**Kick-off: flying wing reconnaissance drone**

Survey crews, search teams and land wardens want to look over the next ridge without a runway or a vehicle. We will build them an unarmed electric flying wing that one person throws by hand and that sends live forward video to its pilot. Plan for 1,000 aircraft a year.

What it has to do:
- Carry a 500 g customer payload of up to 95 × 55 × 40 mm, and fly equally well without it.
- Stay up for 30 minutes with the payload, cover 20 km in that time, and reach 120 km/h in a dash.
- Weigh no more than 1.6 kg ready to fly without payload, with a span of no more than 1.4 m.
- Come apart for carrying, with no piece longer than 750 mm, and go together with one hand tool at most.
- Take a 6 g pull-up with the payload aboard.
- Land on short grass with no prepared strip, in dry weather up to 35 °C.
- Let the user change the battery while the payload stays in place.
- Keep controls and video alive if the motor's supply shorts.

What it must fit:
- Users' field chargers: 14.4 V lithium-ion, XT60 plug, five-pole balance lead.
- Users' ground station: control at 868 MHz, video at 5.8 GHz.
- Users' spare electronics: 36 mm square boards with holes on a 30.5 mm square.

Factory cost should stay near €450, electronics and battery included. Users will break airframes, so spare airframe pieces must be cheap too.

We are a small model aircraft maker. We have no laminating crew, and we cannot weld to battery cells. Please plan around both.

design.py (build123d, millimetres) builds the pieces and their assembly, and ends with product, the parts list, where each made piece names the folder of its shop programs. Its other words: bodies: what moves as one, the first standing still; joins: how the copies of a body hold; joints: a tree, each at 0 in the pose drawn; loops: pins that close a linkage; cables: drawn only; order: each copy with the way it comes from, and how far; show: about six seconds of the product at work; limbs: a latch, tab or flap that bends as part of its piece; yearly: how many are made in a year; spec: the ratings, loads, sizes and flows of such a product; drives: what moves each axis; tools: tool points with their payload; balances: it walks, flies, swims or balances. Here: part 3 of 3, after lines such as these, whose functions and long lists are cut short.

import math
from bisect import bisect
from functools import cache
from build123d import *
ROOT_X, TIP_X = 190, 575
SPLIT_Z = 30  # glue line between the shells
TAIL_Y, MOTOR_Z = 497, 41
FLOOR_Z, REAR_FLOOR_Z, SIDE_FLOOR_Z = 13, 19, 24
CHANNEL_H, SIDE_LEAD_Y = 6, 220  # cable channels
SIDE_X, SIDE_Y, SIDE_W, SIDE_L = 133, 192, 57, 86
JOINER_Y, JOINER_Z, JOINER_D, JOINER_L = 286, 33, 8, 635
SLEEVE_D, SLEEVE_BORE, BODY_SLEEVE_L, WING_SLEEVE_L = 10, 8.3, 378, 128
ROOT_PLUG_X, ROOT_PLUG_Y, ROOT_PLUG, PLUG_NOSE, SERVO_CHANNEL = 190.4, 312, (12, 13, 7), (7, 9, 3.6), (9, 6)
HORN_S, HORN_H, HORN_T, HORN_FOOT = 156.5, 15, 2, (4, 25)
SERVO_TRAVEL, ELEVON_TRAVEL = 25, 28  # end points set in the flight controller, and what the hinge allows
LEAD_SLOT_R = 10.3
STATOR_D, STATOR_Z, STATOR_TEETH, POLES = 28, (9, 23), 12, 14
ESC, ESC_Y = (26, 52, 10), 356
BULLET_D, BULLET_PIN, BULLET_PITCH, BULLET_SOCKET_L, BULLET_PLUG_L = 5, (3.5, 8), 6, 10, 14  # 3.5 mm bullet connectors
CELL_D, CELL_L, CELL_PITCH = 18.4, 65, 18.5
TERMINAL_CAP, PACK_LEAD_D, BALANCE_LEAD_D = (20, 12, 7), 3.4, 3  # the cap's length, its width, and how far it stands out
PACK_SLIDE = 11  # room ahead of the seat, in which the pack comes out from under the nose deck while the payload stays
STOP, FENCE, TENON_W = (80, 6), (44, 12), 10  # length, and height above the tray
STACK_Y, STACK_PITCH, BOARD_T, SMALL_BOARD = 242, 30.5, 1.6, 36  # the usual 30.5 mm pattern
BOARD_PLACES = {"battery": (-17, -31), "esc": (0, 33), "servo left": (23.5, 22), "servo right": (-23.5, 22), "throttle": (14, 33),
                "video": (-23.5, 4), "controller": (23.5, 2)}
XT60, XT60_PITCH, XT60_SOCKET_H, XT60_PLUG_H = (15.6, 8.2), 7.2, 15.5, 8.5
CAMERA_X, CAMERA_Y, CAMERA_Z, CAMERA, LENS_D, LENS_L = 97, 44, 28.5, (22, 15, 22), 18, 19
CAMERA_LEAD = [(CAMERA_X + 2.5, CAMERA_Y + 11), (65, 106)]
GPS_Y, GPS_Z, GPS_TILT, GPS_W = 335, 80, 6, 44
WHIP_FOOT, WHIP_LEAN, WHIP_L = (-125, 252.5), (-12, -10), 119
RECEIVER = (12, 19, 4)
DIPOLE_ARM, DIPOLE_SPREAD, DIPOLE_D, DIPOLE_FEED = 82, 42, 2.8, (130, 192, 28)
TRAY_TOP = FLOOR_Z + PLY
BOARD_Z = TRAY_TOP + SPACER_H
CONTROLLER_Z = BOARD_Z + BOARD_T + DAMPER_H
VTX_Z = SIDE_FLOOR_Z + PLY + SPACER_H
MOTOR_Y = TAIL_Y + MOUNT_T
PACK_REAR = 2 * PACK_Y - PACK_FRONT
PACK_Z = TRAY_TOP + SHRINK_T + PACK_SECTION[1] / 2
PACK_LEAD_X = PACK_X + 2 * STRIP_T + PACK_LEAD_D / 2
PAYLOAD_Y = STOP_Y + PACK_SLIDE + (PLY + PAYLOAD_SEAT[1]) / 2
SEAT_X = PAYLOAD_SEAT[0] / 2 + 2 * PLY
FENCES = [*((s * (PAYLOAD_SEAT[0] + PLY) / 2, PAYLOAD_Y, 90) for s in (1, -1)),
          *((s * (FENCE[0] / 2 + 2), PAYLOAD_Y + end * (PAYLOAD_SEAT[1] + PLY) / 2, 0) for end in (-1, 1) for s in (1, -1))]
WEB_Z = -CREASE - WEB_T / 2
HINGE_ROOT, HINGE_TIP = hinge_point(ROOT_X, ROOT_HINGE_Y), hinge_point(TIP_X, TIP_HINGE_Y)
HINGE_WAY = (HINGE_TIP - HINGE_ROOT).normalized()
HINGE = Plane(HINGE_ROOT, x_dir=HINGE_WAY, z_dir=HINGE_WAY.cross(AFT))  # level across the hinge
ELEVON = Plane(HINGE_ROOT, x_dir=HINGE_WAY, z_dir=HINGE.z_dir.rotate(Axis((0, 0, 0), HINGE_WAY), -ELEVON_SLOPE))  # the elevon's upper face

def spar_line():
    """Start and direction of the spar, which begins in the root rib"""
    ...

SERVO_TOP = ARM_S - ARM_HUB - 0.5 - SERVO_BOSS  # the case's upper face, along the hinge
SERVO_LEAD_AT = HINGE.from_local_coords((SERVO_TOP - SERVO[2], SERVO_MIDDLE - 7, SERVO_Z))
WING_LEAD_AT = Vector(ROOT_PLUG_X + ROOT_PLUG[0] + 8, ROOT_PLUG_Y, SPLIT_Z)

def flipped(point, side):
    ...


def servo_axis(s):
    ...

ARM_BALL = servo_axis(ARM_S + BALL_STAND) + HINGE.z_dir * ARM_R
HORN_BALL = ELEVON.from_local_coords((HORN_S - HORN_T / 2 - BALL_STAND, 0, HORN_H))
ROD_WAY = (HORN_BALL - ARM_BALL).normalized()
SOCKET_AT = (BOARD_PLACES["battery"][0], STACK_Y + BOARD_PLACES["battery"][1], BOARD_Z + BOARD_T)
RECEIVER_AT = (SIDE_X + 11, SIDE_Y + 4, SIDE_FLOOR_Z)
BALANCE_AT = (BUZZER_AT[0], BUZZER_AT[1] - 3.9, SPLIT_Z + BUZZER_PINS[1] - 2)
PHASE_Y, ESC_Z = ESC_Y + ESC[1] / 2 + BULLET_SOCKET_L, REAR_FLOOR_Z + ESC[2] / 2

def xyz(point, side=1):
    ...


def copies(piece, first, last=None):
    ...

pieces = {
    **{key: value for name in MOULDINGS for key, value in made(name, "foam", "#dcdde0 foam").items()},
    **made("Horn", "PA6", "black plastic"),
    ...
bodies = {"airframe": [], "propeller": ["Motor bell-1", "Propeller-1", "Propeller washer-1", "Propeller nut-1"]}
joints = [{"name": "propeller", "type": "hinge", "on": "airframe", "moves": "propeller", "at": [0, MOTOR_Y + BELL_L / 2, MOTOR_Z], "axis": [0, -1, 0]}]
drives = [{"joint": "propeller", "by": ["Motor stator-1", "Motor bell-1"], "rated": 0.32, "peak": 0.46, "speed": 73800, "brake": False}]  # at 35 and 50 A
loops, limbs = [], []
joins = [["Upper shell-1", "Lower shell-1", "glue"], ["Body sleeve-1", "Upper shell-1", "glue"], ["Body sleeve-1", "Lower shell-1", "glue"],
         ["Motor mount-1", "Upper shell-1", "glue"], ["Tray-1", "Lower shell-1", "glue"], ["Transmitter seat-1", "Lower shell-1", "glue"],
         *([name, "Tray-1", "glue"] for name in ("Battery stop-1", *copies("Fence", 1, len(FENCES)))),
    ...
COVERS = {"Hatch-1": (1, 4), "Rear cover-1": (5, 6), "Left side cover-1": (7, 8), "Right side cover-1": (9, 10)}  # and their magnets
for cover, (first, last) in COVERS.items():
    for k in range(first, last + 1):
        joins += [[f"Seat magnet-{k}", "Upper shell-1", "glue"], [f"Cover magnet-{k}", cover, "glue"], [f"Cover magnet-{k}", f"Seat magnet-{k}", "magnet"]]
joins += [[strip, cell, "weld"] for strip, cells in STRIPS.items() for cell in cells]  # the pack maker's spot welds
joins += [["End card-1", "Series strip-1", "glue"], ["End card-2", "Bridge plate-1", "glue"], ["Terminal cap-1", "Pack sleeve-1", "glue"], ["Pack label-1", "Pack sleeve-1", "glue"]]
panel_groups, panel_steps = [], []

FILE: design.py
for n, side, hand in ((1, 1, "left"), (2, -1, "right")):
    wing, winglet = (f"{hand.title()} {name}-1" for name in ("wing", "winglet"))
    ribs = [f"Root rib-{n}", f"Outer rib-{n}"]
    at_arm, at_horn = ([f"{name}-{k}" for name in ("Link ball", "Link screw", "Link nut", "Link socket")] for k in (2 * n - 1, 2 * n))
    outward, inward, axis = xyz(HINGE_WAY, side), xyz(-HINGE_WAY, side), xyz(HINGE_WAY * side, side)  # a positive angle lifts the elevon
    above, below = xyz(HINGE.z_dir, side), xyz(-HINGE.z_dir, side)
    bodies[f"{hand} servo arm"] = [f"Servo output-{n}", f"Servo arm-{n}", f"Arm screw-{n}", *at_arm[:3]]
    bodies[f"{hand} pushrod"] = [f"Pushrod-{n}", at_arm[3], at_horn[3]]
    joints += [{"name": f"{hand} servo", "type": "hinge", "on": "airframe", "moves": f"{hand} servo arm", "at": xyz(servo_axis(SERVO_TOP), side), "axis": axis, "range": [-SERVO_TRAVEL, SERVO_TRAVEL]},
               # A ball joint, of which only the swing about the servo's axis is used
               {"name": f"{hand} link", "type": "hinge", "on": f"{hand} servo arm", "moves": f"{hand} pushrod", "at": xyz(ARM_BALL, side), "axis": axis}]
    # The elevon is all of the panel that lies behind the middle of the web
    reach = sorted((-10 * side, ((HINGE_TIP - HINGE_ROOT).length + 30) * side))
    limbs.append({"name": f"{hand} elevon", "of": wing, "box": [[round(reach[0]), 0, 15], [round(reach[1]), 80, 70]], "at": xyz(ELEVON.from_local_coords((HORN_S, 0, WEB_Z)), side),
                  "axis": axis, "range": [-ELEVON_TRAVEL, ELEVON_TRAVEL], "with": [f"Horn-{n}", f"Elevon stiffener-{n}", *at_horn[:3]]})
    loops.append({"between": [f"{hand} pushrod", f"{hand} elevon"], "at": xyz(HORN_BALL, side), "axis": axis, "type": "ball"})
    drives.append({"joint": f"{hand} servo", "by": [f"Servo case-{n}", f"Servo output-{n}"], "rated": 0.1, "peak": 0.2, "speed": 600, "brake": False})
    joins += [[f"{name}-{n}", wing, "glue"] for name in ("Root rib", "Outer rib", "Wing sleeve", "Spar", "Tongue", "Root plug", "Servo case", "Servo cover", "Horn", "Elevon stiffener")]
    joins += [[f"{name}-{n}", rib, "glue"] for name in ("Wing sleeve", "Spar") for rib in ribs] + [[f"{name}-{n}", ribs[0], "glue"] for name in ("Tongue", "Root plug")]
    joins += [[winglet, wing, "glue"], [f"Nut plate-{n}", "Upper shell-1", "glue"], [f"Tee nut-{n}", f"Nut plate-{n}", "press"], [f"Root socket-{n}", "Lower shell-1", "glue"]]
    panel_groups += [
        {"group": f"{hand} servo", "steps": [{"put": [f"Servo case-{n}", f"Servo output-{n}"]}, {"put": [f"Servo arm-{n}"], "from": outward, "travel": 10},
                                             {"put": [f"Arm screw-{n}"], "from": outward, "travel": 10}]},
        {"group": f"{hand} frame", "steps": [
            {"put": [f"Wing sleeve-{n}"]}, {"put": [ribs[0]], "from": [-side, 0, 0], "travel": 10}, {"put": [ribs[1]], "from": [side, 0, 0], "travel": 35},
            {"put": [f"Spar-{n}"], "from": xyz(spar_line()[1], side), "travel": 125},
            {"put": [f"Tongue-{n}", f"Root plug-{n}"], "from": [side, 0, 0], "travel": 35}]},
        {"group": f"{hand} pushrod", "steps": [{"put": [f"Pushrod-{n}"]}, {"put": [at_arm[0], at_arm[3]], "from": xyz(-ROD_WAY, side), "travel": 15},
                                               {"put": [at_horn[0], at_horn[3]], "from": xyz(ROD_WAY, side), "travel": 15}]},
        {"group": f"{hand} panel", "steps": [
            {"put": [wing]},
            {"put": [f"@{hand} frame"], "from": [0, 0, -1], "travel": 40},
            {"put": [f"@{hand} servo"], "from": below, "travel": 45},
            {"put": [f"Servo cover-{n}"], "from": below, "travel": 15},
            {"put": [winglet], "from": [side, 0, 0], "travel": 30},
            {"put": [f"Elevon stiffener-{n}"], "from": [0, 0, -1], "travel": 15},
            {"put": [f"Horn-{n}"], "from": xyz(ELEVON.z_dir, side), "travel": 15},
            {"put": [f"@{hand} pushrod"], "from": above, "travel": 25},
            {"put": [at_arm[1]], "from": outward, "travel": 15}, {"put": [at_arm[2]], "from": inward, "travel": 6},
            {"put": [at_horn[1]], "from": inward, "travel": 15}, {"put": [at_horn[2]], "from": outward, "travel": 6}]}]
    panel_steps += [{"put": [f"@{hand} panel"], "from": [side, 0, 0], "travel": WING_SLEEVE_L + 10}, {"put": [f"Wing screw-{n}"], "from": [0, 0, -1], "travel": 30}]


def from_above(*names, travel=30):
    return {"put": list(names), "from": [0, 0, 1], "travel": travel}


def from_below(*names, travel=30):
    return {"put": list(names), "from": [0, 0, -1], "travel": travel}


def from_behind(*names, travel=30):
    return {"put": list(names), "from": [0, 1, 0], "travel": travel}


def from_side(side, *names, travel=15):
    return {"put": list(names), "from": [side, 0, 0], "travel": travel}


order = [
    {"put": ["Lower shell-1"]},
    {"group": "power board", "steps": [{"put": ["Power board-1"]}, from_above("Battery socket-1")]},
    # The straps go on before the tray is glued down
    {"group": "tray", "steps": [{"put": ["Tray-1"]}, from_above("Battery stop-1", *copies("Fence", 1, len(FENCES))), from_below(*copies("Board screw", 1, 4)), from_above(*copies("Spacer", 1, 4)),
                                from_above("@power board"), from_above(*copies("Damper", 1, 4)), from_above("Flight controller-1"), from_above(*copies("Board nut", 1, 4)),
                                {"put": [*copies("Strap", 1, 2), *copies("Payload strap", 1, 2)], "in_place": "wound"}]},
    from_above("@tray", travel=60),
    {"group": "transmitter", "steps": [{"put": ["Transmitter seat-1"]}, from_below(*copies("Transmitter screw", 1, 4)), from_above(*copies("Spacer", 5, 8)),
                                       from_above("Video transmitter-1"), from_above(*copies("Board nut", 5, 8))]},
    from_above("@transmitter"),
    from_above("Body sleeve-1", "Dipole-1", "Camera bracket-1"),
    *({"group": f"nut plate {n}", "steps": [{"put": [f"Nut plate-{n}"]}, from_above(f"Tee nut-{n}")]} for n in (1, 2)),
    {"group": "upper shell", "steps": [{"put": ["Upper shell-1"]}, from_below("@nut plate 1"), from_below("@nut plate 2"), from_above(*copies("Seat magnet", 1, 10), travel=60)]},
    from_above("@upper shell", travel=80),
    # These go in from outside, and their leads are drawn through the straight channels; they come out the same way
    from_side(1, "Root socket-1"), from_side(-1, "Root socket-2"), from_above("Speed controller-1", "Receiver-1", "Buzzer-1", travel=80),
    {"group": "camera", "steps": [{"put": ["Camera-1"]}, from_side(-1, "Camera screw-2")]},
    from_above("@camera"), from_side(1, "Camera screw-1", travel=30),
    {"put": ["Whip-1"], "path": [[0, 0, 3], [-9, 10, 50]]},
    {"group": "motor", "steps": [{"put": ["Motor stator-1", *copies("Motor bearing", 1, 2), "Motor bell-1"]}, {"put": ["Motor mount-1"], "from": [0, -1, 0], "travel": 15},
                                 {"put": copies("Motor screw", 1, 4), "from": [0, -1, 0], "travel": 40}]},
    from_behind("@motor", travel=40),
    from_behind(*copies("Phase plug", 1, 3), travel=10),
    from_side(1, "Joiner-1", travel=JOINER_L),
    *panel_groups, *panel_steps,
    # The pack comes finished. These are the pack maker's steps, and its sleeve is shrunk on
    {"group": "battery", "steps": [{"put": ["Series strip-1", "Series strip-2"]}, *(from_behind(cell, travel=70) for cell in copies("Cell", 1, 12)),
                                   from_behind("Bridge plate-1", *copies("Terminal strip", 1, 2)), {"put": ["End card-1"], "from": [0, -1, 0], "travel": 15}, from_behind("End card-2"),
                                   {"put": ["Pack sleeve-1"], "in_place": "threaded"}, {"put": ["Terminal cap-1"], "in_place": "poured"}, from_above("Pack label-1")]},
    {"put": ["@battery"], "path": [[0, 0, STOP[1] + 0.3], [0, PACK_SLIDE, 0], [0, 0, 90]]},
    from_above("Battery plug-1", travel=70), {"put": ["Balance plug-1"], "path": [[0, -6, 0], [0, 0, 70]]},
    from_behind("Propeller-1"), from_behind("Propeller washer-1"), from_behind("Propeller nut-1"),
]
for cover, (first, last) in COVERS.items():
    extra = [from_above("Satellite receiver-1")] if cover == "Rear cover-1" else []
    order += [{"group": cover[:-2].lower(), "steps": [{"put": [cover]}, from_below(*copies("Cover magnet", first, last), travel=10), *extra]},
              from_above(f"@{cover[:-2].lower()}", travel=60)]


def lead(d, colour, *corners):
    """A cable on the airframe that runs through these corners, each rounded to four diameters."""
    corners = [Vector(c) for c in corners]
    ways = [(b - a).normalized() for a, b in zip(corners, corners[1:])]
    points = [(corners[0], ways[0])]
    for corner, before, after in zip(corners[1:], ways, ways[1:]):
        reach = 4 * d * math.tan(math.radians(before.get_angle(after)) / 2)
        points += [(corner - before * reach, before), (corner + after * reach, after)]
    points.append((corners[-1], ways[-1]))
    return {"d": d, "finish": f"{colour} rubber", "through": [["airframe", xyz(at), xyz(way)] for at, way in points]}


def cores(colours, corners, spreads):
    """A lead of loose 26 AWG cores. spreads: the step from one core to the next, at each corner."""
    middle = (len(colours) - 1) / 2
    return [lead(1.1, colour, *(Vector(at) + Vector(step) * (k - middle) for at, step in zip(corners, spreads))) for k, colour in enumerate(colours)]


def servo_lead(place, side):
    """Signal, 5 V and return, from pins 1 to 3 of the power board's socket to the root socket, and from the root plug to the servo."""
    colours, poles, flat = ("orange", "red", "brown"), (0, 2.54, 0), (0, 1.2, 0)
    in_body = [(26, 296, 42), (30, ROOT_PLUG_Y, SPLIT_Z), (ROOT_X - 0.1 - ROOT_PLUG[0], ROOT_PLUG_Y, SPLIT_Z)]
    in_wing = [(ROOT_PLUG_X + ROOT_PLUG[0], ROOT_PLUG_Y, SPLIT_Z), WING_LEAD_AT, SERVO_LEAD_AT]
    return [*cores(colours, [*rising(place, 42), *(flipped(p, side) for p in in_body)], [(0, 2, 0), (0, 2, -1.6), (-1.6 * side, 0, 0), (-side, 2.54, 0), poles]),
            *cores(colours, [flipped(p, side) for p in in_wing], [poles, flat, flat])]


def rising(place, height, dx=0.0):
    """A lead's first two corners: its socket on the power board, and above it."""
    x, y = BOARD_PLACES[place]
    return [(x + dx, STACK_Y + y, BOARD_Z + BOARD_T), (x + dx, STACK_Y + y, height)]


def to_controller(x, y, height):
    """A lead's last two corners: above a socket of the flight controller, and in it."""
    return [(x, STACK_Y + y, height), (x, STACK_Y + y, CONTROLLER_Z + BOARD_T + 3)]


# Supply rails
#   Battery, 14.4 V (12 to 16.8), 7.8 Ah, 49 A at most: cells, XT60 plug, and three branches on the power board, each with a fuse of its own,
#     so that a short in the motor's branch leaves the controls and the video alive:
#     60 A fuse and shunt, then on 14 AWG to the 60 A speed controller (47 A); 1.5 A fuse, then on 24 AWG to the video transmitter (0.7 A);
#     3 A fuse to the 5 V converter (1.2 A).
#   5 V, 3 A, from that converter: two servos (0.8 A each at stall), flight controller (0.2 A) and, through it,
#     receiver, satellite receiver and camera (0.3 A together).
# Drives and sensors
#   Motor: three 16 AWG phase leads, plugged into the speed controller, which senses the rotor from the windings and brakes electrically.
#     Its throttle signal comes from the flight controller by way of the power board. Full throttle stays within the motor's 50 A.
#   Servos: each has its own potentiometer and H-bridge; one three-core lead from the power board, with a plug at the wing's root.
#   Current and voltage signals reach the flight controller on the flat lead; satellite receiver, control receiver and camera
#     each have a lead to it, and its video output goes to the transmitter.
# The pack has no protection board. Its terminals are potted and its plug is shrouded; the fuses clear a short beyond the plug, and the speed controller cuts the motor at 12 V.
# The buzzer on the balance plug warns when a cell falls to 3.3 V.
# Launch: the flight controller keeps the motor stopped until 0.5 s after it has felt 2 g forward for 0.05 s.
# Leads are tacked into their grooves with hot-melt. The small plugs at the boards are not drawn
# Stop: the pilot's radio switch disarms the motor, as does loss of the link; the XT60 plug cuts off everything but the buzzer, which the balance plug feeds.
SOCKET_EDGE, LEAD_Z = SMALL_BOARD / 2 - 2.2, SPLIT_Z + CHANNEL_H / 2
PLUG_TOP, PHASE_END = SOCKET_AT[2] + XT60_SOCKET_H + XT60_PLUG_H, PHASE_Y + BULLET_PLUG_L
TAB_Y, WALL_X = PACK_REAR + 4 - TERMINAL_CAP[0], SEAT_X + 7  # the pack's leads begin in its cap; leads pass the payload along the bay's walls
ESC_FRONT, VTX_REAR, RECEIVER_REAR = ESC_Y - ESC[1] / 2, SIDE_Y + SMALL_BOARD / 2, RECEIVER_AT[1] + RECEIVER[1] / 2
PLUS, MINUS = ((SOCKET_AT[0] + s * XT60_PITCH / 2, SOCKET_AT[1]) for s in (1, -1))
cables = [
    *(lead(PACK_LEAD_D, colour, (-PACK_LEAD_X, TAB_Y, z), (-PACK_LEAD_X, PACK_REAR + 5, z), (-WALL_X, PACK_REAR + 17, z + 1), (-WALL_X, pole[1], high - 11), (*pole, high), (*pole, PLUG_TOP))
      for colour, z, pole, high in (("red", PACK_Z + CELL_PITCH / 2, PLUS, 69), ("black", PACK_Z - CELL_PITCH / 2, MINUS, 63))),
    lead(BALANCE_LEAD_D, "white", (-PACK_LEAD_X, TAB_Y, PACK_Z), (-PACK_LEAD_X, PACK_REAR + 5, PACK_Z), (4 - WALL_X, PACK_REAR + 17, PACK_Z), (4 - WALL_X, 219, BALANCE_AT[2] + 2),
         (BALANCE_AT[0], 228, BALANCE_AT[2] + 2), (BALANCE_AT[0], BALANCE_AT[1] - 3.9, BALANCE_AT[2] + 2)),
    *(lead(3.4, colour, *rising("esc", 43, dx), (dx, 298, 43), (dx, 318, ESC_Z), (dx, ESC_FRONT, ESC_Z)) for colour, dx in (("red", XT60_PITCH / 2), ("black", -XT60_PITCH / 2))),
    lead(1.8, "white", *rising("throttle", 42), (14, 298, 42), (10, 318, ESC_Z), (10, ESC_FRONT, ESC_Z)),
    *(lead(2.4, colour, (BULLET_PITCH * k, PHASE_END, ESC_Z), (BULLET_PITCH * k, PHASE_END + 6, ESC_Z), (2.6 * k, 436, MOTOR_Z + LEAD_SLOT_R - 0.6),
           (2.6 * k, MOTOR_Y + STATOR_Z[0], MOTOR_Z + LEAD_SLOT_R - 0.6))
      for colour, k in (("red", -1), ("black", 0), ("blue", 1))),
    *servo_lead("servo left", 1), *servo_lead("servo right", -1),
    lead(0.9, "grey", *rising("controller", 44), *to_controller(SOCKET_EDGE, BOARD_PLACES["controller"][1], 44)),
    lead(3, "black", (0, GPS_Y, GPS_Z), (0, GPS_Y, 54), (40, GPS_Y - 5, 50), (40, 301, 50), (-20, 293, 54), *to_controller(0, SOCKET_EDGE, 54)),  # with slack to lift the cover
    lead(2, "yellow", (CAMERA_X, CAMERA_Y + CAMERA[1] / 2 + 3, LEAD_Z), (CAMERA_X, CAMERA_LEAD[0][1] + 4, LEAD_Z), (*CAMERA_LEAD[1], LEAD_Z), (WALL_X, 204, LEAD_Z + 6),
         *to_controller(6, -SOCKET_EDGE, 48)),
    lead(2, "yellow", (3 - SIDE_X, VTX_REAR, LEAD_Z + 1), (3 - SIDE_X, SIDE_LEAD_Y - 1.5, LEAD_Z), (-60, SIDE_LEAD_Y - 1.5, LEAD_Z), (-42, SIDE_LEAD_Y, 48), *to_controller(-SOCKET_EDGE, -5, 48)),
    lead(2, "red", *rising("video", LEAD_Z + 4), (-56, SIDE_LEAD_Y + 2.5, LEAD_Z), (-3 - SIDE_X, SIDE_LEAD_Y + 2.5, LEAD_Z), (-3 - SIDE_X, VTX_REAR, LEAD_Z + 1)),
    lead(1.4, "black", (-SIDE_X - 9, VTX_REAR, VTX_Z + 0.8), (-SIDE_X - 9, 228, VTX_Z - 1), (WHIP_FOOT[0], 240, VTX_Z - 1), (WHIP_FOOT[0], WHIP_FOOT[1] - 4, VTX_Z - 1)),
    *cores(("black", "red", "white", "green"),
           [(RECEIVER_AT[0] + 2, RECEIVER_REAR, SIDE_FLOOR_Z + 2), (RECEIVER_AT[0] + 2, RECEIVER_REAR + 4, SIDE_FLOOR_Z + 2), (RECEIVER_AT[0] + 2, SIDE_LEAD_Y, LEAD_Z),
            (60, SIDE_LEAD_Y, LEAD_Z), (42, SIDE_LEAD_Y, 48), *to_controller(SOCKET_EDGE, -6, 48)], [(1.2, 0, 0)] * 2 + [(1.2, 1.2, 0)] + [(0, 1.2, 0)] * 4),
    lead(1.1, "grey", (RECEIVER_AT[0] - 4, RECEIVER_REAR, SIDE_FLOOR_Z + 2), (RECEIVER_AT[0] - 4, RECEIVER_REAR + 6, SIDE_FLOOR_Z + 2),
         (DIPOLE_FEED[0], RECEIVER_REAR + 6, SIDE_FLOOR_Z + 2), (DIPOLE_FEED[0], DIPOLE_FEED[1] + 4, SIDE_FLOOR_Z + 2)),
]

product = {
    "name": "Flying wing observation drone",
    "yearly": 1000,
    "pieces": pieces,
    "bodies": bodies,
    "joins": joins,
    "joints": joints,
    "limbs": limbs,
    "loops": loops,
    "drives": drives,
    "tools": [{"on": "Tray-1", "at": [0, PAYLOAD_Y, TRAY_TOP], "payload_kg": 0.5}],
    "balances": True,
    "cables": cables,
    "order": order,
    "show": [{"move": {"left servo": 22, "right servo": 22}, "seconds": 0.8},
             {"move": {"left servo": -22, "right servo": -22}, "seconds": 1},
             {"move": {"propeller": 720, "left servo": 10, "right servo": 10}, "seconds": 1.2},
             {"move": {"propeller": 1800, "left servo": 22, "right servo": -22}, "seconds": 1, "steady": True},
             {"move": {"propeller": 2880, "left servo": -22, "right servo": 22}, "seconds": 1, "steady": True},
             {"move": {"propeller": 3960, "left servo": 0, "right servo": 0}, "seconds": 1, "steady": True}],
    "spec": {"grams": 1416, "volts": 14.4, "mates": [["Motor mount-1", "PCD 19"], ["Transmitter seat-1", "holes 30.5"]]},
}
